We need a small oil-free diaphragm vacuum pump for the bench. Our customers run vacuum chucks, wafer tweezers and pick-up pads beside clean work, so no oil may get near the gas. They pump clean, dry air only. Plan on 3,000 a year. It should pull at least 65 L/min of free air at its inlet port and get down to 15 kPa absolute, running all day in a room anywhere from 0 to 40 °C.

It plugs into a 100 V, 50 Hz outlet with two flat blades and an earth pin, and may draw 3 A at most, because several share one strip. Both ports must be G1/4 so that people can swap fittings. Ship it with a push-in fitting for 6 mm tube on the inlet and a tail for a 12 mm bore hose on the outlet. The shelf gives us 330 mm front to back, 170 mm across and 240 mm high, counting the fittings but not the hoses or cord. One person has to lift it, so keep it under 12 kg.

I'd like 5,000 hours between services. When the time comes, a technician should get at everything that wears from above, without opening the electrical side. No opening in the case may let a 12 mm test finger through.

---

**What 65 L/min and 15 kPa ask for**

A four-pole motor on 50 Hz turns at about 1,450 rpm. Delivering 65 L/min takes 45 cm³ a turn before valve and leakage losses, so I aim well above that.

- Sweep: a fold between 61 and 96 mm has a mean area of π/12 × (96² + 96 × 61 + 61²) = 4,920 mm². With a 7.5 mm stroke that is 37 cm³ a head. Two heads sweep 2 × 37 × 1,450 = 107 L/min. I expect about 75 delivered.
- Deepest vacuum: flow ends when the gas left at the top of the stroke fills the chamber on its way down. With 4.1 cm³ of dead room, that is 101 × 4.1 / (37 + 4.1) = 10 kPa. The fold bulges under load, so I estimate 11.
- Rod load: 4,920 mm² × 0.088 MPa = 430 N. I size for 520 N.
- Power: ideal adiabatic pumping peaks at 0.43 × 101 kPa × 1.78 L/s = 77 W. A 100 W motor leaves 23 W for friction, valve losses and fans; whether that is enough has to be measured.

**Where two heads go on one motor**

| Choice | Taken | Alternative | Why it loses |
|---|---|---|---|
| Heads | two of 37 cm³ | one of 74 cm³ | rod load doubles to 860 N, and no second rod opposes its inertia |
| Gas path | parallel | series | only one head draws: 37 × 1,450 = 54 L/min, under 65 |
| Position | one over each shaft end | both at one end | motor half 70 + first crank at 80.5 + next head 116 + half head 58 = 325 mm before fan and panels, against 330 |
| Rod top | fixed to the diaphragm | wrist pin | the pin's bearing would only rock a few degrees, and the plate would need a guide |

The motor hangs under a long casing and the heads stand on top, 161 mm apart. Filters, valves and diaphragms can then be reached from above, while motor, bearings and wiring lie below the casing in a sheet box.

**A crank that needs no wrist pin**

Each rod is 78 mm from its eye to the diaphragm's fabric, with a throw of 3.75 mm. It leans asin(3.75/78) = 2.8° each way. Together with the stroke, that takes up 0.5 of the fold's 0.9 mm of slack. The eccentrics stand 180° apart. Counterweights balance all that turns and about half of what rises and falls.

The rod bearing is a sealed 6005, chosen by its bore. The 12 mm shaft set 3.75 mm off centre reaches 9.75 mm from the journal's axis. In the 25 mm bore that leaves a 2.75 mm wall; a 20 mm bearing would leave 0.25 mm.

**Keeping dead room at 4 cm³**

The head's roof follows the plate and fold at the top of the stroke, with a 0.4 mm gap over the plate. An error of 0.05 mm adds 0.05 × 4,920 = 0.25 cm³, or 0.6 kPa. Casting and machining tolerances add up to more than that, so a shim between rod and diaphragm is picked from 0.2 to 0.8 mm for each rod.

The valves are 0.1 mm steel reeds over 7 mm ports, each with a bent stop that limits its lift. The inlet reed and stop lie in a pocket 3 mm deep in the roof.

**Sealing without grease**

Every rubber joint closes to a metal stop, so torque doesn't set the squeeze. The diaphragm's 1.9 mm rim sits in a 1.6 mm gap (16%), its 3.8 mm centre bead in 3.0 mm (21%), and the 1 mm cover gasket in a 0.8 mm recess (20%).

Two polyurethane tubes join the covers, one for inlet and one for exhaust. A thin third tube joins the chambers through 0.4 mm orifices, so that they even out after a stop.

**Getting the heat out**

A 104 mm fan in a duct draws air in through the front and floor slots (5,200 mm²), along the motor and out at the rear. A 76 mm fan blows on the motor's front end. I estimate 6 L/s and 143 W of loss. If the air takes it all, it warms by 143 / (1.2 × 6) = 20 K.

**Materials and processes at 3,000 a year**

| Pieces | Material | Process | What it asks of the shape |
|---|---|---|---|
| Casing, heads, covers, rods | aluminium A380 | die casting, then machining | draft, even walls, stock on machined faces |
| Retaining plates | aluminium A380 | die casting, used as cast | one pull |
| Diaphragms | EPDM on a PET ply | compression moulding | even wall, flash at the rim |
| Gaskets; inlet filters | EPDM; foam | die cutting | flat outlines |
| Reeds; stops and shims | stainless 301; 304 | stamping | one thickness |
| Panels, side cover | stainless 304, 1 mm | laser and bend | 1 mm bend radius, corner reliefs |
| Eccentrics | free-cutting steel | turning | journal and collar from one bar |
| Counterweights | sintered steel | pressing and sintering | one level, rounded corners |
| Link pipes; nipples | 6061-T6; brass | turning | chamfered press fits |
| Link tubes | TPU, 95 Shore A | extruded tube, cut | one section |
| Fans, duct | PA6-GF30 | injection moulding | draft, no undercuts |

Bought: the double-shaft motor with thermal protector, 20 µF capacitor, bearings, rocker switch with boot, 5 A fuse and holder, cord, gland, push-in elbow, feet and screws.

**Order of assembly**

1. Press bearings into the rods and eccentrics into the bearings. Press the eccentrics onto the shaft; add counterweights, fans and clips.
2. Lower the casing onto the motor. Two dowel sleeves locate it and four M6 screws hold it.
3. Measure, pick the shims, then fit diaphragms and retaining plates.
4. Fit the heads with their valves, then gaskets and filters.
5. Join the two covers by their pipes and tubes, and lower them as one.
6. Fit gland, cord, front and rear panels, and wire up.
7. Close the side cover from below and add the feet.

**Check against the brief**

| Target | Verdict |
|---|---|
| 65 L/min at the port | to be tested; 107 swept, about 75 expected |
| 15 kPa absolute | to be tested; about 11 by calculation |
| No oil near the gas | met only if cutting and stamping oil is washed off the gas parts first, a step still to be added to the assembly: gas parts go together without oil or grease, and the diaphragms part them from the greased bearings |
| 0 to 40 °C, all day | to be tested; about 60 °C inside on the hottest day |
| 100 V, 3 A | missed for a moment at each start, when an induction motor draws several times its running current; to be tested when running, with 2.7 A expected. Unless the buyer says before release that the 3 A binds only the running pump, a brushless motor whose drive keeps the start within 3 A must replace this one. Its size, its mounting and the drive's place in the box have to be worked out, and its start has to be tested. The plug is met: NEMA 5-15P, with two flat blades and an earth pin |
| G1/4 ports, 6 mm tube, 12 mm hose | met: both ports are tapped G1/4, the elbow takes 6 mm tube, and the tail is 12 mm, 12.5 over its barb |
| 330 × 170 × 240 mm | met: about 300 over switch boot and fuse holder, 150 over the fittings, 212 over the balance tube |
| Under 12 kg | met: 10.2 kg, of which the motor is 5.8 |
| 5,000 hours | to be tested on diaphragms and reeds |
| Service from above | met for filters, gaskets, valves and diaphragms, as cover, head and plate screws all face up; missed for the bearings, which are greased for life but lie in the box. Reaching them from above would take a new crank and casing, so before release the buyer must say whether a workshop may open the box for them, at an interval to be worked out from their grease life |
| 12 mm finger | met: slots are 3 and 4 mm wide, the gap under the casing's front end 5 mm |

The model still has the present motor, crank and casing; neither the brushless motor nor a crank and casing that let the bearings be reached from above is in it yet.

Weak spots that remain:

- A restart straight after a stop under load may fail. The balance tube evens the chambers but lets in no air, so the user must vent the inlet. This stays open: the motor's starting torque has to be worked out against that load, and a vent valve added if it falls short.
- The 6 mm tube throttles the flow. At 65 L/min the air in its 4 mm bore runs at 86 m/s, so a long hose needs a larger fitting. The flow must be measured with the elbow on, and the buyer asked whether the 65 L/min applies with it or at the bare port.
- Each shim belongs to its own rod and must go back there at service.
- Half of the rods' up-and-down inertia stays unbalanced, and with the heads 161 mm apart it rocks the pump on its feet. The force is still to be worked out, and the buyer must say how much shaking the bench can bear.

design.py (build123d, millimetres) builds the pieces and their assembly, and ends with product, the parts list, where each made piece names the folder of its shop programs. Its other words: bodies: what moves as one, the first standing still; joins: how the copies of a body hold; joints: a tree, each at 0 in the pose drawn; after: joints that move first; holds_by: the pair that keeps a setting, or hand, or load; stops: copies that meet at the end of a range; loops: pins that close a linkage; cables: drawn only; order: each copy with the way it comes from, and how far; show: about six seconds of the product at work; along: threaded on before the wire is fixed; slings: cloth or cord fast to two bodies; limbs: a latch, tab or flap that bends as part of its piece; yearly: how many are made in a year; spec: the ratings, loads, sizes and flows of such a product; harnesses: wires and cables with their ends, holds and runs, cut to length; tolerances: datums, sizes and fits that matter, by piece. Part 1 of 2:

FILE: design.py
"""Twin-head diaphragm dry vacuum pump: 75 L/min, 13.3 kPa, 100 V, 100 W."""
import math

from build123d import *

UP, DOWN = (Align.CENTER, Align.CENTER, Align.MIN), (Align.CENTER, Align.CENTER, Align.MAX)
CUT = Mode.SUBTRACT
DRAFT, CORE_DRAFT, STOCK, WALL = 1.5, 3, 0.4, 3.5  # die castings
G14, G14_PITCH = 13.16, 1.337  # ISO 228 G1/4
TAP_DRILL = {3: 2.5, 4: 3.3, 5: 4.2, 6: 5, G14: 11.8, 16: 14.5}


def four(x, y):
    return [(x, y), (-x, y), (-x, -y), (x, -y)]


# Enclosure; heights are from the floor
LENGTH, WIDTH, BOX_BOTTOM, BOX_TOP = 288, 127, 15, 145
SHEET, BEND_R, RETURN, CORNER_RELIEF, CORNER_GAP = 1, 1, 5.5, 2.5, 0.5
PANEL_W, PANEL_FOOT, WING, RELIEF = 115, 16, 22, 1.5
TAB_W, TAB_TOP, TAB_R = 80, 164, 3
TAB_SCREW_X, TAB_SCREW_Z = 28, 158.5
SLOTS, SLOT_PITCH, SLOT_W, SLOT_L, SLOT_Z = 13, 6, 3, 35, 77.5
SWITCH_CUT, SWITCH_Z = (19.2, 13), 36.5
SWITCH_TAB_X, CAPACITOR_TAG_Z = (0, 7), (-13, -23, -33)
EARTH_X, EARTH_Z, CORD_D = -31, 43, 6.5
CAPACITOR_SCREW_X, CAPACITOR_SCREW_Z = 7.5, 138
FUSE_AT, FUSE_HOLE, FUSE_FLAT, FUSE_TAB_Y = (-47, 133), 12.3, 5.65, (3.5, -3.5)  # in the rear panel
POST_X, POST_W, POST_TOP, POST_TIE_Z, POST_NOTCH = 50, 12, 50, 43, 2  # the wires are tied to it
FEET = four(45, 115)
FLOOR_SCREWS = four(43, 135.5)
M4_HOLE, PANEL_HOLE = 4.5, 6
CLINCH_HOLE = 5.4  # M4 self-clinching nut

# Cooling: the ducted rear fan draws 6 L/s from the front and floor slots along the motor; the front fan blows on the motor's end
FRONT_FAN, REAR_FAN = (76, 36, 15), (104, 44, 20)  # diameter, hub, width of a blade
BLADES, BLADE_RISE, FAN_WALL = 6, 8, 2
DUCT_BORE, DUCT_L, DUCT_BOSS, DUCT_BOSS_H, DUCT_PILOT, DUCT_HOLE = 108, 34, 6.4, 10, 2.3, 3.4
DUCT_SCREW_R, DUCT_SCREWS = 61, 3
VENT_W, VENT_PITCH, VENT_BAR, REAR_VENTS, FLOOR_VENTS, FLOOR_VENT_L, FLOOR_VENT_Y = 4, 7, 4, 15, 11, 45, -59

# Casing; z = 0 is the skirt's lower edge
HEAD_Y, HEAD_W, HEAD_CORNER = 80.5, 116, 16
DECK_W, DECK_H, DECK_FRONT, END_Y = 124.5, 11.5, -113.5, 138
RISER_H, RISER_PLATE, NOSE_Z = 22.5, 8, 5
BRIDGE_W, BRIDGE_H = 27, 21.5
NOTCH_R, NOTCH_Y = 3, (0, 115.5)
GLAND_X, GLAND_THREAD = 45, 8
WALL_PINS, PIN_D, PIN_L, PIN_DEPTH = four(56.5, HEAD_Y), 2.5, 12, 8  # they keep the side walls under the skirt
EARS, EAR, EAR_HOLE, WALL_SPRING = four(57, HEAD_Y), (8, 12, 2), 3.5, 1.5  # the walls are bent open, and bear on the pins with 20 N
HEAD_SCREWS = four(44, 44)
MOTOR_SCREWS = four(51, 56)
DOWELS, DOWEL_D, DOWEL_SEAT, DOWEL_BORE, DOWEL_L = MOTOR_SCREWS[::2], 8, 8.1, 6.3, 8  # sleeves round two motor screws centre the rods
TIE_SCREWS, BOND_SCREW, BOSS_Z = [(53, 19), (53, -19), (53, -100)], (-53, -100), NOSE_Z + 1
BUNDLES = (5, 5, 7.5)  # across the wires in each tie
WIRE_SCREWS, WIRE_TAPPED, MOTOR_TAPPED = [*TIE_SCREWS, BOND_SCREW], 7.8, 14.5

# Drive; a stroke of 7.5 sweeps 36.5 cm3 a head, against 4.1 cm3 of dead room (11 kPa with the fold's bulge)
SHAFT_D, SHAFT_SEAT, SHAFT_FLAT, SHAFT_DROP, THROW = 12, 12.02, 5, 60, 3.75  # the eccentrics are pressed on, and timed by their set screws
MOTOR_D, MOTOR_FOOT = 110, 7
BEARING_BORE, BEARING_D, BEARING_W = 25, 47, 12  # ISO 15 size 6005
BEARING_SEAT, JOURNAL_D, COLLAR_D, HUB_L = 46.965, 25.01, 31, 10  # pressed in with retaining compound; the mean fit alone grips up to 83 C, and the eye stays under 65
EYE_D, EYE_W, EYE_LIP, TABLE_D, ROD_TAPPED = 57, 16, 42, 60, 15.5
WEIGHT_R, WEIGHT_HUB_R, WEIGHT_BORE, SET_SCREW_L = 28.5, 13, 12.1, 8  # a weight balances all that turns, and half of what rises and falls
SHAFT_Z = BOX_TOP - SHAFT_DROP
COLLAR_Y = HEAD_Y + BEARING_W / 2
WEIGHT_Y, FAN_Y, CLIP_Y = COLLAR_Y + HUB_L, COLLAR_Y + 2 * HUB_L, COLLAR_Y + 3 * HUB_L + 0.5

# Diaphragm and chamber; heights are from the seam
DIAPHRAGM_D, DIAPHRAGM_HOLE, DIAPHRAGM_T, MIDDLE_T, PLY_D, PLY_T = 107, 14.4, 1.9, 3, 105, 0.25
BEAD_H, RIM_BEAD_W, RIM_BEAD_H = 0.4, 2, 1.9
GROOVE_RADII, GROOVE_W, GROOVE_H = (12, 20), 7, 0.5  # ring grooves under the middle take the rubber that the plate squeezes aside
FOLD_D, CHAMBER_D, FOLD_ANGLE, ROOT_R, CREST_R = 61, 96, 25, 4, 14  # the fold has 0.9 of slack; stroke and rock take 0.5
RECESS_D, SPIGOT_D, PILOT_H, LAND_D, SPIGOT_H, RIM_GAP = 108, 107.8, 2.2, 102.5, 3.7, 1.6  # the rim's bead hooks behind the land
THROAT_D, THROAT_R = 95, 1.5
PLATE_D, PLATE_FLAT, PLATE_T, PLATE_EDGE, PLATE_BOSS, PLATE_FILLET, NOSE_H, NOSE_R = 66, 44, 3.5, 2.4, 14, 1, 1.1, 3
TOP_GAP, EDGE_GAP = 0.4, 0.55  # the plate's edge rises 0.3 further as the rod rocks
SHIM_D, SHIM_HOLE, SHIM_T = 58, 6.4, 0.5  # picked from 0.2 to 0.8 thick, to set the top gap within 0.05
PLY_Z = -SPIGOT_H - RIM_GAP / 2
REACH = SHAFT_DROP + RISER_H + PLY_Z  # from the rod's eye to the diaphragm's fabric
ROD_L = REACH - MIDDLE_T / 2 - SHIM_T
PLATE_Z = PLY_Z + THROW + MIDDLE_T / 2  # the plate's underside at the top of the stroke
ROOF_Z = PLATE_Z + PLATE_T + TOP_GAP

# Head; z = 0 is the seam on the casing
HEAD_H, PAD_H = 14, 14.5
RIB = 7.5
POCKET = [(RIB / 2, 25), (48.5, 25), (48.5, 36.5), (40.5, 36.5), (36.5, 40.5), (36.5, 52), (RIB / 2, 52)]
METAL_SAVERS = [*four(52, 38), *four(38.5, 52.5)]
LUGS, LUG_D, LUG_H = four(56.5, 32), 12.5, 19.5
SINK_D, SINK_Z = 11, 7
BALANCE_Y, BALANCE_D = 35, 3
JET_FIT, JET_SHANK, JET_COLLAR, JET_TAIL, JET_BARB, JET_NECK, JET_L, JET_BORE, ORIFICE = 3.025, 5, 4, 2.7, 3.1, 2, 6, 1.5, 0.4
VALVE_X, VALVE_Y, VALVE_PORT, VALVE_SLOT, VALVE_RELIEF = 14, 8, 7, 7.2, 14  # the slot keeps reed and stop from turning
INLET_SEAT, EXHAUST_SEAT, WELL_Z = ROOF_Z + 3, 12.5, 12
VALVE_BOSS, VALVE_TAPPED, VALVE_DRILLED = 7, 5.1, 5.9  # blind, so that no thread passes a valve by
REED_W, REED_NECK, REED_T, REED_HOLE = 10, 6, 0.1, 3.2
STOP_W, STOP_T, STOP_FLAT, STOP_ARM, STOP_ANGLE = 7, SHEET, 4, 13, 8
VALVE_TAIL = VALVE_Y + STOP_W / 2
WELL = [(2, 10.6), (5.7, 14.3), (5.7, 18.3), (32.3, 18.3), (32.3, 14), (35.5, 10.8), (39, 10.8)]
GASKET_T, GASKET_SEAT, GASKET_DEPTH, FILTER_T = 1, (85, 43.6, 3.2), 0.8, 4

# Head cover; z = 0 is its face on the head
COVER_L, COVER_W, COVER_H = 88, 46, 14
DOME_X, DOME_D, DOME_H, WAIST = 19, 30, 20, 14
ROOM = [(2, 10), (8, 16), (30, 16), (36, 10)]
COVER_SCREWS, COVER_TAPPED = [*four(38, 16.5), (0, 16.5), (0, -16.5)], 7
PORT_Z, PORT_BOSS, PORT_FACE, PORT_THREAD = 11, 17.6, 43.4, 11
PIPE_FACE, PIPE_SOCKET, PIPE_FIT, PIPE_SPIGOT = 22.4, 11, 11.04, 6  # press fit in reamed sockets
PIPE_D, PIPE_BORE, PIPE_L = 12, 8, 35
BARB_D, BARB_L = 12.5, 4  # inside the tubes
TUBE_D, TUBE_BORE, TUBE_L = 15, 11.5, 70  # 95 Shore A: this wall collapses at 180 kPa when hot, twice the vacuum
NIPPLE_AF, NIPPLE_HEX, NIPPLE_BARB, NIPPLE_L, NIPPLE_THREAD = 15, 9, 25.5, 32.5, 10
NIPPLE_PILOT, NIPPLE_RELIEF = 0.8, 2  # the pilot centres the sealing washer under the hexagon
ELBOW_H, ELBOW_REACH = 22, 21
SEAL_T, WASHER_T, PLAIN_T, TOOTHED_T, NUT_T, TAG_T = 1, 1.2, 0.8, 0.8, 3.2, 0.8
SEAM_Z = BOX_TOP + RISER_H
COVER_Z = SEAM_Z + PAD_H


def cast(height, edge=0.0, draft=DRAFT, mode=Mode.ADD):
    """Extrudes the pending sketch with draft and rounds its far edge."""
    pull = Axis((0, 0, 0), (0, 0, height))
    for solid in extrude(amount=height, dir=(0, 0, 1), mode=Mode.PRIVATE).solids():
        root, *walls, _ = solid.faces().sort_by(pull)
        solid = solid.draft(walls, Plane(root.center(), z_dir=pull.direction), draft)
        add(solid.fillet(edge, solid.faces().sort_by(pull)[-1].edges()) if edge else solid, mode=mode)


def blend(body, radius):
    fillet(body.edges().filter_by(lambda edge: edge.is_interior), radius)


def holes(plane, points, d, depth):
    with Locations(plane), Locations(*points):
        Cylinder(d / 2, depth, align=DOWN, mode=CUT)


def tapped(plane, points, d, depth, drilled):
    holes(plane, points, d, depth)
    holes(plane, points, TAP_DRILL[d], drilled)


def level(z):
    return Plane.XY.offset(z)


def from_below(points):
    return [(x, -y) for x, y in points]


def turned(*points, mode=Mode.ADD):
    """Revolves a section of (radius, z) points about Z; a third number rounds that corner."""
    with BuildPart() as body:
        with BuildSketch(Plane.XZ) as section:
            Polygon(*[point[:2] for point in points], align=None)
            for r, z, radius in (point for point in points if len(point) == 3):
                fillet(section.vertices().sort_by_distance((r, z))[0], radius)
        revolve(axis=Axis.Z)
    add(body.part, mode=mode)


def ring(outside, bore, height):
    with BuildPart() as body:
        turned((bore / 2, 0), (outside / 2, 0), (outside / 2, height), (bore / 2, height))
    return body.part


def octagon(inset=0.0):
    with BuildSketch() as outline:
        Rectangle(HEAD_W - 2 * inset, HEAD_W - 2 * inset)
        chamfer(outline.vertices(), HEAD_CORNER - 0.6 * inset)
        fillet(outline.vertices(), 4)
    return outline.sketch


def folded(*points):
    """The section of a bent sheet whose middle runs through the points."""
    with BuildSketch() as section:
        with BuildLine():
            FilletPolyline(*points, radius=BEND_R + SHEET / 2)
        trace(line_width=SHEET)
    return section.sketch


RISERS = [(0, -HEAD_Y), (0, HEAD_Y)]
RISER_SCREWS = [(x, y + centre) for _, centre in RISERS for x, y in HEAD_SCREWS]
DOMES = [(-DOME_X, 0), (DOME_X, 0)]
END_FACES = [Plane.XZ, Plane.XZ.rotated((0, 0, 180))]  # looking toward -Y and +Y
SIDE_FACES = [Plane.YZ, Plane.YZ.rotated((0, 0, 180))]  # looking toward +X and -X
TAB_HOLES = [(x, TAB_SCREW_Z - BOX_TOP) for x in (-TAB_SCREW_X, TAB_SCREW_X)]
SOCKETS = [(x, PORT_Z) for x, _ in DOMES]
CASING_SLIDES = [(end.offset(END_Y + 1), TAB_HOLES, 3.9, 10.5) for end in END_FACES]
COVER_SLIDES = [*[(side.offset(COVER_L / 2), [(0, PORT_Z)], 11.3, 6, 1.5) for side in SIDE_FACES], (END_FACES[1].offset(COVER_W / 2), SOCKETS, 10.3, 5.5)]
ROD_SLIDE = (Plane.ZX.offset(ROD_L + 1), [(0, 0)], 4.7, 15.5)
VALVE_PORTS = [(-VALVE_X, VALVE_Y), (VALVE_X, VALVE_Y)]
VALVE_SCREWS = [(-VALVE_X, -VALVE_Y), (VALVE_X, -VALVE_Y)]


def core_pin(at, d, depth, mouth=0.0):
    """A tapered pin that reaches in from a face, and may chamfer the hole's mouth."""
    with BuildPart() as pin:
        with Locations(at):
            Cone(d / 2 - depth / 50, d / 2, depth, align=DOWN)
            if mouth:
                Cone(d / 2 - mouth, d / 2 + mouth, 2 * mouth, align=DOWN)
    return pin.part


def cored(plane, points, *sizes):
    add([core_pin(plane * Pos(x, y), *sizes) for x, y in points], mode=CUT)


def window(half=WELL):
    """The outline of a valve room on the +X side; it passes round the cover's screws."""
    with BuildSketch() as outline:
        Polygon(*[(x, -y) for x, y in half], *half[::-1], align=None)
        fillet(outline.vertices(), 1.6)
    return outline.sketch


def casing_outside():
    with BuildPart() as body:
        with BuildSketch():
            with Locations((0, (END_Y + DECK_FRONT - STOCK) / 2)):
                RectangleRounded(DECK_W, END_Y - DECK_FRONT - STOCK, 3)
        cast(DECK_H, 2)
        with BuildSketch(level(RISER_H + STOCK)):
            with Locations(*RISERS):
                add(octagon())
        cast(-RISER_H - STOCK, draft=-DRAFT)
        with BuildSketch():
            Rectangle(BRIDGE_W, HEAD_Y)
        cast(BRIDGE_H, 1.5)
        blend(body, 1.2)
        with Locations(*[(side * (DECK_W / 2 + 1.5), y) for side in (-1, 1) for y in NOTCH_Y]):
            Cone(NOTCH_R, NOTCH_R + 0.4, DECK_H, align=UP, mode=CUT)
    return body.part


def nose_gap():
    """The skirt stops short of the front riser's end."""
    with BuildPart() as gap:
        with BuildSketch(level(-STOCK)):
            with Locations((0, DECK_FRONT + STOCK)):
                Rectangle(2 * WIDTH, HEAD_W, align=(Align.CENTER, Align.MAX))
        cast(NOSE_Z + STOCK, draft=4)
    return gap.part


def casing_casting():
    under = RISER_H - RISER_PLATE
    with BuildPart() as room:  # the cored underside
        with BuildSketch():
            with Locations((0, (END_Y + DECK_FRONT - STOCK) / 2)):
                RectangleRounded(DECK_W - 2 * WALL, END_Y - DECK_FRONT - 2 * WALL, 3)
        cast(DECK_H - WALL - 1, 1.5, CORE_DRAFT)
        with BuildSketch():
            with Locations(*RISERS):
                add(octagon(WALL - 1))
        cast(under, 1.5, CORE_DRAFT)
        with BuildSketch():
            Rectangle(BRIDGE_W - 2 * WALL, HEAD_Y)
        cast(under, 1.5, CORE_DRAFT)
        with BuildSketch(level(under)):
            with Locations(*[(x + math.copysign(4, x), y) for x, y in MOTOR_SCREWS]):
                SlotOverall(21, 13)
            with Locations(*[(x + math.copysign(3, x), y) for x, y in WALL_PINS]):
                SlotOverall(14, 8)
            with Locations(*[(x + math.copysign(4, x), y) for x, y in WIRE_SCREWS]):
                SlotOverall(18.5, 10.5)
        cast(-under, 0, CORE_DRAFT, CUT)
        with Locations((GLAND_X, 0, DECK_H)):
            Cone(10.8, 11.3, GLAND_THREAD, align=DOWN, mode=CUT)
        with BuildSketch(level(under)):
            with Locations(*RISERS), PolarLocations(math.hypot(*HEAD_SCREWS[0]) + 2, 4, 45):
                SlotOverall(16, 12)
            with Locations(*four(TAB_SCREW_X, END_Y - 5)):
                SlotOverall(18, 10, rotation=90)
        cast(BOSS_Z - under, 0, CORE_DRAFT, CUT)
    with BuildPart() as body:
        add(casing_outside())
        add(room.part, mode=CUT)
        extrude(body.faces().filter_by(Plane.XY).group_by(Axis.Z)[0], STOCK)
        add(nose_gap(), mode=CUT)
        with Locations(*RISERS):
            seat, r = RISER_H - SPIGOT_H - RIM_GAP + STOCK, RECESS_D / 2 - STOCK
            turned((0, under), (THROAT_D / 2 - 0.1, under), (THROAT_D / 2 + 0.1, seat), (r - 0.3, seat), (r, RISER_H + STOCK), (0, RISER_H + STOCK), mode=CUT)
        cored(level(DECK_H), [(GLAND_X, 0)], 13.8, DECK_H)
        cored(level(RISER_H + STOCK), RISER_SCREWS, 4.7, 14)
        cored(-level(-STOCK), MOTOR_SCREWS, 4.7, 16)
        cored(-level(-STOCK), from_below(WIRE_SCREWS[:2]), 3.1, 9)
        cored(-level(-STOCK), from_below(WIRE_SCREWS[2:]), 3.1, 11.5)
        for slide in CASING_SLIDES:
            cored(*slide)
    return body.part


def make_casing():
    with BuildPart() as casing:
        add(casing_casting())
        Box(WIDTH, 2 * END_Y, RISER_H, align=UP, mode=Mode.INTERSECT)
        with Locations(*RISERS):  # the diaphragm rolls off a rounded edge
            seat, r = RISER_H - SPIGOT_H - RIM_GAP, THROAT_D / 2 - 0.1
            turned((0, seat - 2), (r, seat - 2), (r, seat, THROAT_R), (RECESS_D / 2, seat), (RECESS_D / 2, RISER_H), (0, RISER_H), mode=CUT)
        holes(level(RISER_H), RISER_SCREWS, 6, RISER_H)
        holes(level(DECK_H), [(GLAND_X, 0)], 16, DECK_H)  # M16 x 1.5 for the gland
        tapped(-Plane.XY, MOTOR_SCREWS, 6, MOTOR_TAPPED, MOTOR_TAPPED + 1.5)
        holes(-Plane.XY, from_below(DOWELS), DOWEL_D, DOWEL_L / 2)
        holes(-Plane.XY, WALL_PINS, PIN_D, PIN_DEPTH + 1)
        tapped(-Plane.XY, from_below(WIRE_SCREWS), 4, WIRE_TAPPED, WIRE_TAPPED + 1.2)
        for end in END_FACES:
            tapped(end.offset(END_Y), TAB_HOLES, 5, 8.5, 10)
    return casing.part


def valve_slot(width):
    with BuildSketch() as slot:
        with Locations((0, (VALVE_Y - VALVE_TAIL) / 2)):
            SlotCenterToCenter(VALVE_Y + VALVE_TAIL, width, rotation=90)
    return slot.sketch


def head_casting():
    with BuildPart() as pockets:
        with BuildSketch(level(HEAD_H)) as outline:
            Polygon(*POCKET, align=None)
            fillet(outline.vertices(), 2.5)
        cast(-HEAD_H, 0, CORE_DRAFT)
        Cone(68, 0, HEAD_H, align=UP, mode=CUT)  # the floors follow the chamber's roof
        fillet(pockets.faces().sort_by(SortBy.AREA)[-2].edges(), 1.2)
        with BuildSketch(level(HEAD_H)):
            with Locations((49.9, 0)):
                RectangleRounded(8.2, 45.6, 2.5)
        cast(-11.5, 1.2, CORE_DRAFT)
        mirror(about=Plane.XZ)
        mirror(about=Plane.YZ)
    with BuildPart() as body:
        with BuildSketch(level(-STOCK)):
            add(octagon())
        cast(HEAD_H + STOCK, 1.5)
        add(pockets.part, mode=CUT)
        fillet([edge for wire in body.faces().sort_by(Axis.Z)[-1].inner_wires() for edge in wire.edges()], 0.9)
        with BuildSketch(level(-STOCK)):
            with Locations(*LUGS):
                Circle(LUG_D / 2)
        cast(LUG_H + STOCK, 0.8)
        with BuildSketch(level(HEAD_H)):
            RectangleRounded(COVER_L + 1.5, COVER_W + 1.5, 3.5)
            with Locations((0, -BALANCE_Y), (0, BALANCE_Y)):
                Circle(2.7)
        cast(PAD_H + STOCK - HEAD_H, 0, 10)
        with BuildSketch(level(PAD_H + STOCK)):  # valve wells, deeper where the roof falls
            add(window())
            mirror(about=Plane.YZ)
        cast(-7.3, 0.8, CORE_DRAFT, CUT)
        turned((0, ROOF_Z), (25.5, ROOF_Z), (24.5, WELL_Z), (0, WELL_Z))
        with BuildSketch(level(WELL_Z)):  # exhaust seat, and the boss of the inlet reed's screw
            with Locations((VALVE_X, 0)):
                add(valve_slot(REED_W + 1.2))
            with Locations(VALVE_SCREWS[0]):
                Circle(VALVE_BOSS / 2)
        cast(PAD_H + STOCK - WELL_Z, 0, 5)
        with BuildSketch(level(PAD_H + STOCK)):
            with Locations((VALVE_X, 0)):
                add(valve_slot(VALVE_SLOT - 2 * STOCK))
        cast(EXHAUST_SEAT - PAD_H, 0, 5, CUT)
        with BuildSketch(level(WELL_Z)):  # a trough gathers the air under the filter
            with Locations((-VALVE_X - 5, VALVE_Y)):
                SlotCenterToCenter(10, 15)
        cast(-2.5, 0.8, 5, CUT)
        low, r = -SPIGOT_H - STOCK, PLATE_D / 2
        turned((0, 0), (0, low), (LAND_D / 2 + STOCK, low), (SPIGOT_D / 2 + STOCK, -PILOT_H - STOCK), (SPIGOT_D / 2 + 1, 0))
        # the roof follows plate and fold at the top of the stroke, and rounds into the land
        turned((0, ROOF_Z), (PLATE_FLAT / 2 + 0.3, ROOF_Z), (r + 0.5, PLATE_Z + PLATE_EDGE + EDGE_GAP), (r + 1, PLATE_Z + 0.5, 1), (r + 6.8, PLATE_Z, 20),
               (CHAMBER_D / 2 + 0.3, -SPIGOT_H, ROOT_R), (CHAMBER_D / 2 + 1.4, -SPIGOT_H), (CHAMBER_D / 2 + 2, low), (0, low), mode=CUT)
        cored(-level(-STOCK), METAL_SAVERS, 4, 8)
        cored(level(LUG_H), LUGS, 4.2, 13.5)
        cored(level(HEAD_H), HEAD_SCREWS, SINK_D - STOCK, HEAD_H - SINK_Z - STOCK)
        cored(level(HEAD_H), HEAD_SCREWS, 6.4, HEAD_H + STOCK)
        cored(level(HEAD_H), [(0, -50), (0, 50)], 3, 9)
        cored(level(PAD_H + STOCK), COVER_SCREWS[:4], 3.1, 11)
        cored(level(PAD_H + STOCK), COVER_SCREWS[4:], 3.1, 6)
    return body.part


def valve_pocket():
    with BuildSketch() as pocket:  # the relief lets the air out all round the reed's head
        add(valve_slot(VALVE_SLOT))
        with Locations((0, VALVE_Y)):
            Circle(VALVE_RELIEF / 2)
    return pocket.sketch


def make_head(inward):
    """inward: the side, along Y, on which the other head lies."""
    with BuildPart() as head:
        add(head_casting())
        with BuildPart(mode=Mode.INTERSECT):
            Box(LENGTH, LENGTH, LUG_H, align=UP)
            Cylinder(SPIGOT_D / 2, PILOT_H, align=DOWN)
            Cylinder(LAND_D / 2, SPIGOT_H, align=DOWN)
        with Locations((0, 0, PAD_H)):
            Box(COVER_L + 4, COVER_L, STOCK, align=UP, mode=CUT)
        holes(level(HEAD_H), HEAD_SCREWS, 6.6, HEAD_H)
        holes(level(HEAD_H), HEAD_SCREWS, SINK_D, HEAD_H - SINK_Z)
        tapped(level(PAD_H), COVER_SCREWS[:4], 4, COVER_TAPPED, COVER_TAPPED + 3)
        tapped(level(PAD_H), COVER_SCREWS[4:], 4, COVER_TAPPED, COVER_TAPPED + 1.1)
        extrude(Pos(-VALVE_X, 0, INLET_SEAT) * valve_pocket(), -4, mode=CUT)
        extrude(Pos(VALVE_X, 0, EXHAUST_SEAT) * valve_pocket(), 4, mode=CUT)
        holes(level(PAD_H), VALVE_PORTS, VALVE_PORT, PAD_H)
        tapped(-level(INLET_SEAT), [(-VALVE_X, VALVE_Y)], 3, VALVE_TAPPED, VALVE_DRILLED)
        tapped(level(EXHAUST_SEAT), VALVE_SCREWS[1:], 3, VALVE_TAPPED, VALVE_DRILLED)
        holes(level(PAD_H), [(0, inward * BALANCE_Y)], BALANCE_D, PAD_H)
    return head.part


def make_front_head():
    return make_head(1)


def make_rear_head():
    return make_head(-1)


def cover_casting():
    with BuildPart() as body:
        with BuildSketch(level(-STOCK)):
            RectangleRounded(COVER_L, COVER_W, 3)
        cast(COVER_H + STOCK, 1)
        with BuildSketch(level(COVER_H)) as domes:
            with Locations(*DOMES):
                Circle(DOME_D / 2)
            Rectangle(2 * DOME_X, WAIST)
            fillet(domes.vertices().filter_by_position(Axis.X, -10, 10), 3)
        cast(DOME_H - COVER_H, 0.8, CORE_DRAFT)
        blend(body, 0.8)
        with BuildPart():  # the port bosses end in the drafted walls
            with Locations((0, 0, PORT_Z)):
                Cylinder(PORT_BOSS / 2, COVER_L, rotation=(0, 90, 0))
                with Locations(*DOMES):
                    Cylinder(PORT_BOSS / 2, COVER_W, rotation=(-90, 0, 90), align=UP)
            with BuildSketch(level(-STOCK)):
                Rectangle(COVER_L, COVER_W)
            cast(DOME_H + STOCK, mode=Mode.INTERSECT)
        with BuildSketch(level(-STOCK)):  # inlet and exhaust rooms
            add(window(ROOM))
            mirror(about=Plane.YZ)
        cast(COVER_H - 2.5, 0.8, CORE_DRAFT, CUT)
        with BuildSketch(level(COVER_H - 5)):
            with Locations(DOMES[1]):
                Circle(DOME_D / 2 - 2.5)
                SlotOverall(DOME_X - 3, WAIST - 6, align=(Align.MAX, Align.CENTER))
            mirror(about=Plane.YZ)
        cast(DOME_H - COVER_H + 2.5, 0.8, CORE_DRAFT, CUT)
        cored(-level(-STOCK), COVER_SCREWS, 4.9, COVER_H + STOCK)
        for slide in COVER_SLIDES:
            cored(*slide)
    return body.part


def make_rear_cover():
    with BuildPart() as cover:
        add(cover_casting())
        split(bisect_by=Plane.XY)
        with BuildSketch():
            RectangleRounded(*GASKET_SEAT)
        extrude(amount=GASKET_DEPTH, mode=CUT)
        holes(END_FACES[1].offset(PIPE_FACE + 1), SOCKETS, 14, 1)
        holes(END_FACES[1].offset(PIPE_FACE), SOCKETS, PIPE_SOCKET, 13)
    return cover.part


def make_front_cover():
    with BuildPart() as cover:
        add(make_rear_cover())
        for side in SIDE_FACES:
            holes(side.offset(PORT_FACE + 1), [(0, PORT_Z)], 19, 1)
            tapped(side.offset(PORT_FACE), [(0, PORT_Z)], G14, PORT_THREAD, 15)  # ISO 228 G1/4
    return cover.part


def rod_casting():
    """The eye lies about Z and the rod points along Y."""
    with BuildPart() as body:
        with BuildSketch():
            Polygon((-12, 0), (12, 0), (9, ROD_L - 3), (-9, ROD_L - 3), align=None)
        cast(6, 1, CORE_DRAFT)
        with BuildSketch(level(6)):
            with Locations((0, 40)):
                RectangleRounded(13, 30, 3)
        cast(-4, 1, 5, CUT)
        with BuildSketch():
            Circle(EYE_D / 2)
        cast(EYE_W / 2, 1, CORE_DRAFT)
        with BuildSketch():
            Polygon((0, ROD_L - 26), (TABLE_D / 2 - 4, ROD_L - 3), (4 - TABLE_D / 2, ROD_L - 3), align=None)
        cast(WALL / 2, 0, 5)
        mirror(about=Plane.XY)
        with Locations(Location((0, ROD_L, 0), (-90, 0, 0))):
            r = TABLE_D / 2
            turned((0, 1), (r - 2, 1), (r, -1), (r, -3), (8, -4.5), (6.2, -6.5), (6.2, -19), (0, -19))
        for side in (-1, 1):  # draft on the stock of the top face
            split(bisect_by=Plane((0, ROD_L + 1, 0), z_dir=(0, 55, side)), keep=Keep.BOTTOM)
        cored(*ROD_SLIDE)
        lip, r = -BEARING_W / 2 + STOCK, BEARING_SEAT / 2 - 0.3
        turned((0, -EYE_W / 2), (EYE_LIP / 2 - 0.15, -EYE_W / 2), (EYE_LIP / 2, lip), (r - 0.5, lip), (r, EYE_W / 2), (0, EYE_W / 2), mode=CUT)
    return body.part


def make_connecting_rod():
    with BuildPart() as rod:
        add(rod_casting())
        top = Plane.ZX.offset(ROD_L)
        split(bisect_by=top, keep=Keep.BOTTOM)
        tapped(top, [(0, 0)], 6, ROD_TAPPED, ROD_TAPPED + 1.5)
        r, mouth = BEARING_SEAT / 2, EYE_W / 2
        turned((0, -BEARING_W / 2), (r, -BEARING_W / 2), (r, mouth - 0.5), (r + 0.5, mouth), (0, mouth), mode=CUT)  # seat of bearing 6005
    return rod.part


def make_rod_shim():
    return ring(SHIM_D, SHIM_HOLE, SHIM_T)


def make_retaining_plate():
    with BuildPart() as plate:  # the fold rolls on its rounded nose
        r = PLATE_D / 2
        turned((3.2, -MIDDLE_T), (PLATE_BOSS / 2 - 0.15, -MIDDLE_T), (PLATE_BOSS / 2, 0, PLATE_FILLET), (r - 1.3, 0, NOSE_R), (r, NOSE_H, 0.6), (r, PLATE_EDGE),
               (PLATE_FLAT / 2, PLATE_T), (6.9, PLATE_T), (3.35, PLATE_T - 3.55))  # countersink for ISO 10642 M6
    return plate.part


def fold(over, middle):
    """The corners of a face of the rolling fold that lies so far over the fabric, and starts from a flat middle at that height."""
    slope, lift = math.tan(math.radians(FOLD_ANGLE)), over / math.cos(math.radians(FOLD_ANGLE))
    inner, outer = FOLD_D / 2, CHAMBER_D / 2
    return [(inner + (middle - lift) / slope, middle, ROOT_R - over), ((inner + outer) / 2, (outer - inner) / 2 * slope + lift, CREST_R + over),
            (outer - (over - lift) / slope, over, ROOT_R - over)]


def make_diaphragm_ply():
    with BuildPart() as ply:  # a disc of woven polyester; it takes the fold as the diaphragm's hot mould shuts
        lower, upper = ([(DIAPHRAGM_HOLE / 2, z), *fold(z, z), (PLY_D / 2, z)] for z in (-PLY_T / 2, PLY_T / 2))
        turned(*lower, *upper[::-1])
    return ply.part


def diaphragm_face(way):
    """The upper (1) or lower (-1) face, from the hole over its sealing bead and the fold."""
    r, z, crest = DIAPHRAGM_HOLE / 2, way * MIDDLE_T / 2, way * (MIDDLE_T / 2 + BEAD_H)
    return [(r, z), (r + 1, z), (r + 1.5, crest), (r + 3, crest), (r + 3.5, z), *fold(way * DIAPHRAGM_T / 2, z)]


def diaphragm_moulding():
    with BuildPart() as body:
        r, z, top = DIAPHRAGM_D / 2, DIAPHRAGM_T / 2, DIAPHRAGM_T / 2 + RIM_BEAD_H
        turned(*diaphragm_face(-1), (r, -z), (r, top, 0.9), (r - RIM_BEAD_W, top, 0.9), (r - RIM_BEAD_W, z), *diaphragm_face(1)[::-1])
        face, floor = -MIDDLE_T / 2, GROOVE_H - MIDDLE_T / 2
        for inner in GROOVE_RADII:
            outer = inner + GROOVE_W
            turned((inner, face), (outer, face), (outer - GROOVE_H, floor, 0.5), (inner + GROOVE_H, floor, 0.5), mode=CUT)
    return body.part


def make_diaphragm():
    with BuildPart() as diaphragm:  # drawn level, as moulded; in its clamp the middle leans with the rod, 2.8 degrees at mid-stroke
        add(diaphragm_moulding())
        add(make_diaphragm_ply(), mode=CUT)
    return diaphragm.part


def make_eccentric():
    """The journal lies about Z, the shaft's bore toward -Y."""
    with BuildPart() as eccentric:
        r, c = JOURNAL_D / 2, COLLAR_D / 2
        turned((0, -BEARING_W), (r - 0.5, -BEARING_W), (r, 0.5 - BEARING_W), (r, 0), (c, 0), (c, HUB_L - 0.5), (c - 0.5, HUB_L), (0, HUB_L))
        holes(level(HUB_L), [(0, -THROW)], SHAFT_D, HUB_L + BEARING_W)
        holes(Plane.ZX.offset(c), [(HUB_L / 2, 0)], 6, c)
    return eccentric.part


def weight_outline():
    with BuildSketch() as outline:
        Circle(WEIGHT_R)
        Polygon((0, 0), (-2 * WEIGHT_R, -WEIGHT_R - 5), (2 * WEIGHT_R, -WEIGHT_R - 5), align=None, mode=Mode.INTERSECT)
        Circle(WEIGHT_HUB_R)
        fillet(outline.vertices().filter_by_position(Axis.Y, -WEIGHT_R + 1, -1), 3)
    return outline.sketch


def make_counterweight():
    with BuildPart() as weight:
        extrude(weight_outline(), HUB_L)
        holes(level(HUB_L), [(0, 0)], WEIGHT_BORE, HUB_L)
        holes(Plane.ZX.offset(WEIGHT_HUB_R), [(HUB_L / 2, 0)], 6, WEIGHT_HUB_R)
    return weight.part


def make_fan(d, hub, width):
    with BuildPart() as blade:
        with BuildSketch(Plane.YZ):
            w = width / 2
            Polygon((-w, 0), (w, BLADE_RISE), (w - 0.2, BLADE_RISE + 1.6), (0.2 - w, 1.9), align=None)
        extrude(amount=d / 2)
    with BuildPart() as fan:
        with PolarLocations(0, BLADES):
            add(blade.part)
        Cone(d / 2, d / 2 - 0.2, HUB_L, align=UP, mode=Mode.INTERSECT)
        Cone(hub / 2, hub / 2 - 0.1, HUB_L, align=UP)
        inner, outer = SHAFT_D / 2 + FAN_WALL, hub / 2 - FAN_WALL
        turned((inner, 0), (outer, 0), (outer - 0.2, HUB_L - FAN_WALL), (inner + 0.2, HUB_L - FAN_WALL), mode=CUT)
        with BuildSketch():
            Circle(SHAFT_D / 2 + 0.13)
            split(bisect_by=Plane.XZ.offset(-SHAFT_FLAT - 0.13))
        cast(HUB_L, 0, 0.6, CUT)
    return fan.part


def make_front_fan():
    return make_fan(*FRONT_FAN)


def make_rear_fan():
    return make_fan(*REAR_FAN)


def make_fan_duct():
    """It stands on the rear panel, at z = 0."""
    with BuildPart() as duct:
        r, flare = DUCT_BORE / 2, 0.6
        with BuildSketch():
            with PolarLocations(DUCT_SCREW_R, DUCT_SCREWS, -90):
                Circle(DUCT_BOSS / 2)
                Rectangle(DUCT_SCREW_R - r - 1, FAN_WALL, align=(Align.MAX, Align.CENTER))
        cast(DUCT_BOSS_H, 0, 1)
        turned((r + flare, 0), (r + flare + FAN_WALL, 0), (r + FAN_WALL, DUCT_L), (r, DUCT_L))
        with PolarLocations(DUCT_SCREW_R, DUCT_SCREWS, -90):
            Cone(DUCT_PILOT / 2 + 0.05, DUCT_PILOT / 2 - 0.05, DUCT_BOSS_H, align=UP, mode=CUT)
    return duct.part


def make_valve_reed():
    with BuildPart() as reed:
        with BuildSketch() as outline:
            side = [(STOP_W / 2, -VALVE_TAIL), (STOP_W / 2, STOP_FLAT - VALVE_Y), (REED_NECK / 2, VALVE_Y - 3)]
            Polygon(*side, *[(-x, y) for x, y in side[::-1]], align=None)
            with Locations((0, VALVE_Y)):
                Circle(REED_W / 2)
            fillet(outline.vertices().filter_by_position(Axis.Y, 0, 5), 3)
            fillet(outline.vertices().group_by(Axis.Y)[0], 0.5)
            with Locations((0, -VALVE_Y)):
                Circle(REED_HOLE / 2, mode=CUT)
        extrude(amount=REED_T)
    return reed.part


def make_valve_stop():
    with BuildPart() as stop:
        with BuildSketch(Plane.YZ):
            knee = Vector(STOP_FLAT, STOP_T / 2)
            add(folded((-STOP_W / 2, STOP_T / 2), knee, knee + Vector(STOP_ARM, 0).rotate(Axis.Z, STOP_ANGLE)))
        extrude(amount=STOP_W / 2, both=True)
        holes(level(STOP_T), [(0, 0)], REED_HOLE, STOP_T)
    return stop.part


def make_cover_gasket():
    with BuildPart() as gasket:
        with BuildSketch():
            RectangleRounded(GASKET_SEAT[0] - 0.6, GASKET_SEAT[1] - 0.6, GASKET_SEAT[2])
            add([window(), Rot(0, 0, 180) * window()], mode=CUT)
            with Locations(*COVER_SCREWS):
                Circle(M4_HOLE / 2, mode=CUT)
        extrude(amount=GASKET_T)
    return gasket.part


def make_inlet_filter():
    with BuildPart() as foam:  # open cells; it is cut over size, so that its edge seals in the well
        with BuildSketch():
            offset(window(), 0.3)
            with Locations((VALVE_X, VALVE_Y)):
                Circle(VALVE_BOSS / 2 - 0.25, mode=CUT)
        extrude(amount=FILTER_T)
    return foam.part


def make_link_pipe():
    with BuildPart() as pipe:
        r, fit = PIPE_D / 2, PIPE_FIT / 2
        turned((PIPE_BORE / 2, -PIPE_SPIGOT), (fit - 0.3, -PIPE_SPIGOT), (fit, 0.8 - PIPE_SPIGOT), (fit, 0), (r, 0),
               (r, PIPE_L - BARB_L), (BARB_D / 2, PIPE_L - BARB_L), (r - 0.5, PIPE_L), (PIPE_BORE / 2, PIPE_L))
    return pipe.part


def make_link_tube():
    return ring(TUBE_D, TUBE_BORE, TUBE_L)


def make_balance_nipple():
    with BuildPart() as nipple:  # its orifice lets the chambers even out after a stop
        fit, tail = JET_FIT / 2, JET_TAIL / 2
        turned((ORIFICE / 2, -JET_SHANK), (fit - 0.2, -JET_SHANK), (fit, 0.5 - JET_SHANK), (fit, 0), (JET_COLLAR / 2, 0), (JET_COLLAR / 2, 1), (tail, 1),
               (tail, 1 + JET_NECK), (JET_BARB / 2, 1 + JET_NECK), (tail - 0.2, JET_L), (JET_BORE / 2, JET_L), (JET_BORE / 2, -3), (ORIFICE / 2, -3.3))
    return nipple.part


def make_outlet_nipple():
    with BuildPart() as nipple:
        r, tail = G14 / 2, PIPE_D / 2  # ISO 228 G1/4; tail for a hose of 12
        relief = -NIPPLE_PILOT - NIPPLE_RELIEF
        turned((0, -NIPPLE_THREAD), (r - 1, -NIPPLE_THREAD), (r, 1 - NIPPLE_THREAD), (r, relief), (r - 1, relief), (r - 1, -NIPPLE_PILOT), (r, -NIPPLE_PILOT), (r, 0),
               (tail, 0), (tail, NIPPLE_BARB - 0.5), (tail + 0.25, NIPPLE_BARB), (tail - 1, NIPPLE_L), (0, NIPPLE_L))
        with BuildSketch():
            RegularPolygon(NIPPLE_AF / 2, 6, major_radius=False)
        extrude(amount=NIPPLE_HEX)
        holes(level(NIPPLE_L), [(0, 0)], PIPE_BORE, NIPPLE_L + NIPPLE_THREAD)
    return nipple.part


def floor_vents():
    with BuildSketch() as vents:
        with Locations((0, FLOOR_VENT_Y)), GridLocations(VENT_PITCH, FLOOR_VENT_L + VENT_BAR, FLOOR_VENTS, 2):
            SlotOverall(FLOOR_VENT_L, VENT_W, rotation=90)
    return vents.sketch


def make_side_cover():
    x, y, lip = WIDTH / 2 - SHEET / 2, LENGTH / 2 - SHEET / 2, WIDTH / 2 - RETURN
    low, high, inner = BOX_BOTTOM + SHEET / 2, BOX_TOP - SHEET / 2, LENGTH / 2 - CORNER_RELIEF
    with BuildPart() as returns:
        with BuildSketch(level(BOX_BOTTOM + SHEET + CORNER_GAP)):
            add(folded((x, inner), (x, y), (lip, y)))
        extrude(amount=BOX_TOP - BOX_BOTTOM - 2 * (SHEET + CORNER_GAP), dir=(0, 0, 1))
        with Locations(*[(WIDTH / 2, LENGTH / 2, z) for z in (BOX_BOTTOM, BOX_TOP)]):
            Box(2 * CORNER_RELIEF, 2 * CORNER_RELIEF, 2 * CORNER_RELIEF, mode=CUT)
        mirror(about=Plane.XZ)
        mirror(about=Plane.YZ)
    with BuildPart() as cover:
        with BuildSketch(Plane.XZ):
            add(folded((-lip, high), (-x, high), (-x, low), (x, low), (x, high), (lip, high)))
        extrude(amount=LENGTH / 2, both=True)
        with Locations(*four(WIDTH / 2, LENGTH / 2)):
            Box(2 * CORNER_RELIEF, 2 * CORNER_RELIEF, BOX_TOP, align=UP, mode=CUT)
        add(returns.part)
        with BuildSketch(level(BOX_TOP)):
            with Locations(*EARS):
                RectangleRounded(*EAR)
        extrude(amount=-SHEET)
        holes(level(BOX_TOP), EARS, EAR_HOLE, SHEET)
        extrude(level(BOX_BOTTOM) * floor_vents(), SHEET, mode=CUT)
        holes(level(BOX_BOTTOM + SHEET), FEET, CLINCH_HOLE, SHEET)
        holes(level(BOX_BOTTOM + SHEET), FLOOR_SCREWS, PANEL_HOLE, SHEET)
    return cover.part


def end_panel(openings):
    """The outer face lies on y = 0 and looks toward -Y. The bracket is bent up from the top flange."""
    low, high, mid, tab = BOX_BOTTOM + 1.5 * SHEET, BOX_TOP - SHEET / 2, SHEET / 2, LENGTH / 2 - END_Y - SHEET / 2
    with BuildPart() as panel:
        with BuildSketch(Plane.YZ):
            add(folded((PANEL_FOOT, low), (mid, low), (mid, high), (WING, high)))
        extrude(amount=PANEL_W / 2, both=True)
        with Locations((0, 3, BOX_TOP)):
            Box(TAB_W + 2 * RELIEF, WING, SHEET, align=(Align.CENTER, Align.MIN, Align.MAX), mode=CUT)
        with BuildSketch(Plane.YZ):
            add(folded((3, high), (tab, high), (tab, TAB_TOP)))
        extrude(amount=TAB_W / 2, both=True)
        fillet(panel.edges().filter_by(Axis.Y).group_by(Axis.Z)[-1], TAB_R)
        extrude(Plane.XZ * openings, -SHEET, mode=CUT)
        holes(Plane.XZ, [(-TAB_SCREW_X, TAB_SCREW_Z), (TAB_SCREW_X, TAB_SCREW_Z)], PANEL_HOLE, WING)
        holes(level(low + mid), [(x, LENGTH / 2 - y) for x, y in FLOOR_SCREWS[:2]], CLINCH_HOLE, SHEET)
    return panel.part


def rear_openings():
    with BuildSketch() as openings:  # the fuse holder's hole, and a grille that fills the duct
        with Locations(FUSE_AT):
            Circle(FUSE_HOLE / 2)
        split(bisect_by=Plane.YZ.offset(FUSE_AT[0] - FUSE_FLAT))
        for x in ((k - REAR_VENTS // 2) * VENT_PITCH for k in range(REAR_VENTS)):
            length = round(math.sqrt((DUCT_BORE / 2) ** 2 - x ** 2)) - VENT_BAR
            with Locations((x, SHAFT_Z)), GridLocations(0, length + VENT_BAR, 1, 2):
                SlotOverall(length, VENT_W, rotation=90)
        with Locations((0, SHAFT_Z)), PolarLocations(DUCT_SCREW_R, DUCT_SCREWS, -90, rotate=False):
            Circle(DUCT_HOLE / 2)
    return openings.sketch


def make_rear_panel():
    return end_panel(rear_openings())


PANEL_SCREWS = [(-CAPACITOR_SCREW_X, CAPACITOR_SCREW_Z), (CAPACITOR_SCREW_X, CAPACITOR_SCREW_Z), (EARTH_X, EARTH_Z)]


def front_openings():
    with BuildSketch() as openings:
        with Locations((0, SLOT_Z)), GridLocations(SLOT_PITCH, 0, SLOTS, 1):
            SlotOverall(SLOT_L, SLOT_W, rotation=90)
        with Locations(*PANEL_SCREWS):
            Circle(M4_HOLE / 2)
        with Locations((0, SWITCH_Z)):
            Rectangle(*SWITCH_CUT)
    return openings.sketch


POST_NOTCHES = [(POST_X + side * POST_W / 2, POST_TIE_Z) for side in (-1, 1)]
POST_Y = PANEL_FOOT + BEND_R + SHEET / 2


def make_front_panel():
    low = BOX_BOTTOM + 1.5 * SHEET
    with BuildPart() as panel:
        with BuildSketch(Plane.YZ.offset(POST_X)):  # a post, bent up from the foot, keeps the wires off the fan
            add(folded((PANEL_FOOT - 1, low), (POST_Y, low), (POST_Y, POST_TOP)))
        extrude(amount=POST_W / 2, both=True)
        fillet(panel.edges().filter_by(Axis.Y).group_by(Axis.Z)[-1], TAB_R)
        holes(Plane.XZ, POST_NOTCHES, 2 * POST_NOTCH, WING)
        add(end_panel(front_openings()))
    return panel.part


# Bought parts
def make_motor():
    """The shaft lies along Y, and the feet look up.."""
    with BuildPart() as motor:
        with Locations(Rotation(-90, 0, 0)):
            turned((7.55, 0), (MOTOR_D / 2, 0), (MOTOR_D / 2, 42), (MOTOR_D / 2 - 6, 48), (42, 49), (36, 64), (22, 65), (21, 70), (7.55, 70))
        with BuildSketch(Plane.XZ.offset(-MOTOR_SCREWS[0][1])):
            with Locations((0, SHAFT_DROP)):
                Rectangle(113, MOTOR_FOOT, align=(Align.CENTER, Align.MAX))
                Rectangle(60, 42, align=(Align.CENTER, Align.MAX))
        extrude(amount=7.5, both=True)
        mirror(about=Plane.XZ)
        holes(level(SHAFT_DROP), MOTOR_SCREWS, 6.6, MOTOR_FOOT)
        with BuildSketch(level(SHAFT_DROP)):  # one dowel seat is round, the other is slotted toward it
            with Locations(DOWELS[0]):
                Circle(DOWEL_SEAT / 2)
            with Locations(DOWELS[1]):
                SlotCenterToCenter(0.8, DOWEL_SEAT, rotation=math.degrees(math.atan2(*DOWELS[0][::-1])))
        extrude(amount=-DOWEL_L / 2 - 0.3, mode=CUT)
    return motor.part


def make_motor_shaft():
    with BuildPart() as half:
        r, shoulder, end = SHAFT_D / 2 - 0.015, COLLAR_Y - BEARING_W, CLIP_Y + 3
        with Locations(Rotation(90, 0, 0)):
            turned((0, 0), (7.5, 0), (7.5, shoulder), (SHAFT_SEAT / 2, shoulder), (SHAFT_SEAT / 2, WEIGHT_Y - 2), (r, WEIGHT_Y - 1),
                   (r, CLIP_Y), (4.5, CLIP_Y), (4.5, CLIP_Y + 1.15), (r, CLIP_Y + 1.15), (r, end - 0.5), (r - 0.5, end), (0, end))
        with Locations((0, -COLLAR_Y, SHAFT_FLAT)):
            Box(SHAFT_D, end, SHAFT_D, align=(Align.CENTER, Align.MAX, Align.MIN), mode=CUT)
        add(half.part, rotation=(180, 0, 0))
    return half.part


def make_screw(d, length, head_d, head_h, dome=0.4, key=None):
    """key: the hexagon socket's size; without it, a cross recess."""
    with BuildPart() as screw:
        Cylinder(head_d / 2, head_h, align=UP)
        fillet(screw.edges().sort_by(Axis.Z)[-1], dome)
        Cylinder(d / 2, length, align=DOWN)
        with BuildSketch(level(head_h)):
            if key:
                RegularPolygon(key / 2, 6, major_radius=False)
            else:
                Rectangle(d, 1)
                Rectangle(1, d)
        extrude(amount=-0.55 * head_h, mode=CUT)
    return screw.part


def make_plate_screw():
    with BuildPart() as screw:
        turned((0, 0), (0, -20), (3, -20), (3, -3.7), (6.7, 0))
        with BuildSketch():
            RegularPolygon(2, 6, major_radius=False)
        extrude(amount=-2.5, mode=CUT)
    return screw.part


def make_set_screw():
    with BuildPart() as screw:
        turned((0, 0), (0, -SET_SCREW_L), (2.4, -SET_SCREW_L), (3, 0.6 - SET_SCREW_L), (3, 0))
        with BuildSketch():
            RegularPolygon(1.5, 6, major_radius=False)
        extrude(amount=-2.5, mode=CUT)
    return screw.part


def make_nut(d=4, flats=7, height=NUT_T):
    with BuildPart() as nut:
        with BuildSketch():
            RegularPolygon(flats / 2, 6, major_radius=False)
            Circle(d / 2, mode=CUT)
        extrude(amount=height)
    return nut.part


def make_lock_nut():
    with BuildPart() as nut:
        add(make_nut())
        turned((2, NUT_T), (3.3, NUT_T), (2.8, 5), (2, 5))
    return nut.part


def make_clinch_nut():
    with BuildPart() as nut:
        turned((2, -0.9), (CLINCH_HOLE / 2, -0.9), (CLINCH_HOLE / 2, 0), (3.95, 0), (3.95, 2), (2, 2))
    return nut.part


def make_foot():
    with BuildPart() as foot:
        turned((0, -BOX_BOTTOM), (6.3, -BOX_BOTTOM), (7.5, 0), (7, 0), (7, -1.5), (0, -1.5))
        fillet(foot.edges().filter_by(GeomType.CIRCLE).sort_by(Axis.Z)[0], 0.9)
    return foot.part


def make_foot_stud():
    with BuildPart() as stud:
        turned((0, -1.5), (7, -1.5), (7, 0), (2, 0), (2, 13), (0, 13))
    return stud.part


def make_switch():
    with BuildPart() as housing:
        Box(21, 15, 2, align=UP)
        Box(18.9, 12.7, 12.5, align=DOWN)
        with BuildSketch(Plane.XZ):  # snap wedges
            Polygon((9.4, -0.8), (9.4, -8), (10.15, -2.9), align=None)
            mirror(about=Plane.YZ)
        extrude(amount=2.9, both=True)
        Box(16.9, 11.3, 9, mode=CUT)
        with Locations((0, 0, 1)):
            Cylinder(0.65, 12.2, rotation=(90, 0, 0), mode=CUT)
        with Locations(*[(x, 0, -12.5) for x in SWITCH_TAB_X]):
            Box(0.8, 4.8, 7.5, align=DOWN)
    return housing.part


def make_rocker():
    with BuildPart() as rocker:
        with BuildSketch(Plane.XZ):
            Polygon((0, 2.3), (-7.5, 3.7), (-8, -2), (8, -2), (7.5, 3.7), align=None)
        extrude(amount=5.5, both=True)
        Cylinder(0.6, 12.1, rotation=(90, 0, 0))
    return rocker.part


def make_switch_boot():
    with BuildPart() as boot:
        with BuildSketch():
            RectangleRounded(26.5, 21, 1.5)
        extrude(amount=2.5)
        with BuildSketch(level(2.5)):
            RectangleRounded(22, 17, 2.5)
        cast(5.5, 1.2, 8)
        Box(21, 15, 2, align=UP, mode=CUT)
        Box(18.5, 13.5, 7.2, align=UP, mode=CUT)
    return boot.part


def make_capacitor():
    """Its ear lies on y = 0, with the holes at z = 0.."""
    with BuildPart() as capacitor:
        with Locations((-4, 0, -6)):
            Box(50, 22, 35, align=(Align.CENTER, Align.MIN, Align.MAX))
        fillet(capacitor.edges().filter_by(Axis.X), 1)
        with Locations((0, 0, 4.5)):
            Box(26, 2, 13, align=(Align.CENTER, Align.MIN, Align.MAX))
        holes(Plane.XZ, [(-CAPACITOR_SCREW_X, 0), (CAPACITOR_SCREW_X, 0)], M4_HOLE, 2)
        with Locations(*[(24.5, 11, z) for z in CAPACITOR_TAG_Z]):
            Box(8, 4.8, 0.8)
    return capacitor.part

def make_gland():
    with BuildPart() as gland:
        Cylinder(9.3, 23, align=UP)
        fillet(gland.edges().sort_by(Axis.Z)[-1], 5)
        turned((0, -7), (8, -7), (8, 0), (10.5, 0), (10.5, 1.5), (0, 1.5))
        for z, height in ((1.5, 4), (6.5, 8)):
            with BuildSketch(level(z)):
                RegularPolygon(9.5, 6, major_radius=False, rotation=30)
            extrude(amount=height)
        holes(level(23), [(0, 0)], CORD_D, 30)
    return gland.part


def make_plug():
    with BuildPart() as plug:
        with BuildSketch():
            RectangleRounded(26, 27, 8)
        cast(24, 1, 14)
        turned((0, 24), (6, 24), (4.5, 44), (0, 44))
    return plug.part


def make_plug_pins():
    with BuildPart() as pins:  # NEMA 5-15P
        with Locations((-6.35, 5.2), (6.35, 5.2)):
            Box(1.5, 6.35, 17.5, align=DOWN)
        with Locations((0, 5.2, -13)):
            Cylinder(1.6, 20, rotation=(0, 90, 0), mode=CUT)
        with Locations((0, -6.7)):
            Cylinder(2.4, 20.6, align=DOWN)
    return pins.part


def make_elbow_stud():
    with BuildPart() as stud:
        with BuildSketch():
            RegularPolygon(8, 6, major_radius=False)
        extrude(amount=5.5)
        turned((0, -7), (G14 / 2, -7), (G14 / 2, 0), (3.1, 0), (3.1, 9.5), (0, 9.5))
        holes(level(9.5), [(0, 0)], 4.2, 17)
    return stud.part


def make_elbow():
    with BuildPart() as elbow:
        turned((0, 5.5), (5.5, 5.5), (5.5, ELBOW_H), (0, ELBOW_H))
        with Locations(Location((0, 0, ELBOW_H), (0, 90, 0))):
            Sphere(5.7)
            turned((0, 0), (5.4, 0), (5.4, 6), (6.4, 7), (6.4, 18.5), (4, 18.5), (4, 19.6), (5.5, 19.6), (5.5, ELBOW_REACH), (0, ELBOW_REACH))
            turned((0, -2.2), (2.2, -2.2), (2.2, 4), (3, 4), (3, ELBOW_REACH), (0, ELBOW_REACH), mode=CUT)
        holes(level(ELBOW_H), [(0, 0)], 4.2, ELBOW_H)
        holes(level(9.5), [(0, 0)], 6.2, 4)
    return elbow.part


def tie_loop(bundle):
    return -9 - bundle / 2, 0, 3.8 + bundle / 2


def make_cable_tie(bundle):
    """Its screw eye lies on z = 0. It is screwed down open, and closed once the wires are laid.."""
    with BuildPart() as tie:
        Cylinder(4.4, 1.8, align=UP)
        Box(5, 6.2, 1.8, align=(Align.MAX, Align.CENTER, Align.MIN))
        with Locations((-6.8, 0)):
            Box(4.4, 8.8, 6.4, align=UP)
        with Locations(tie_loop(bundle)):
            Cylinder(bundle / 2 + 1.2, 3.6, rotation=(90, 0, 0))
            Cylinder(bundle / 2, 3.6, rotation=(90, 0, 0), mode=CUT)
        holes(level(2), [(0, 0)], 4.4, 2)
    return tie.part


def make_fuse_holder():
    with BuildPart() as holder:
        turned((0, -24), (5.4, -24), (5.4, -9), (6, -9), (6, 0), (7.5, 0), (7.5, 2.5), (5, 2.5), (5, 4), (0, 4))
        with Locations((-5.5, 0, 0)):
            Box(1, 12, 9, align=(Align.MAX, Align.CENTER, Align.MAX), mode=CUT)
        with Locations((0, 0, 4)):
            Box(7, 1.2, 2.4, mode=CUT)
        with Locations(*[(0, y, -24) for y in FUSE_TAB_Y]):
            Box(4.8, 0.8, 7.5, align=DOWN)
    return holder.part


ENDS = [Rot(0, 0, 0), Rot(0, 0, 180)]  # front, rear
CRANKS = [end * Pos(0, 0, SHAFT_Z) * Rot(90, 0, -90) for end in ENDS]  # z outward, y along the throw; both stand at mid-stroke
RODS = [end * Pos(THROW, -HEAD_Y, SHAFT_Z) * Rot(0, -math.degrees(math.asin(THROW / REACH)), 0) for end in ENDS]
HEADS = [Pos(0, y, SEAM_Z) for _, y in RISERS]
COVERS = [end * Pos(0, -HEAD_Y, COVER_Z) for end in ENDS]
REEDS = [at * seat for seat in (Pos(-VALVE_X, 0, INLET_SEAT) * Rot(0, 180, 0), Pos(VALVE_X, 0, EXHAUST_SEAT)) for at in HEADS]
FRONT = Pos(0, -LENGTH / 2, 0)
DUCT = Pos(0, LENGTH / 2 - SHEET, SHAFT_Z) * Rot(90, 0, 0)
SWITCH = FRONT * Pos(0, 0, SWITCH_Z) * Rot(90, 0, 0)
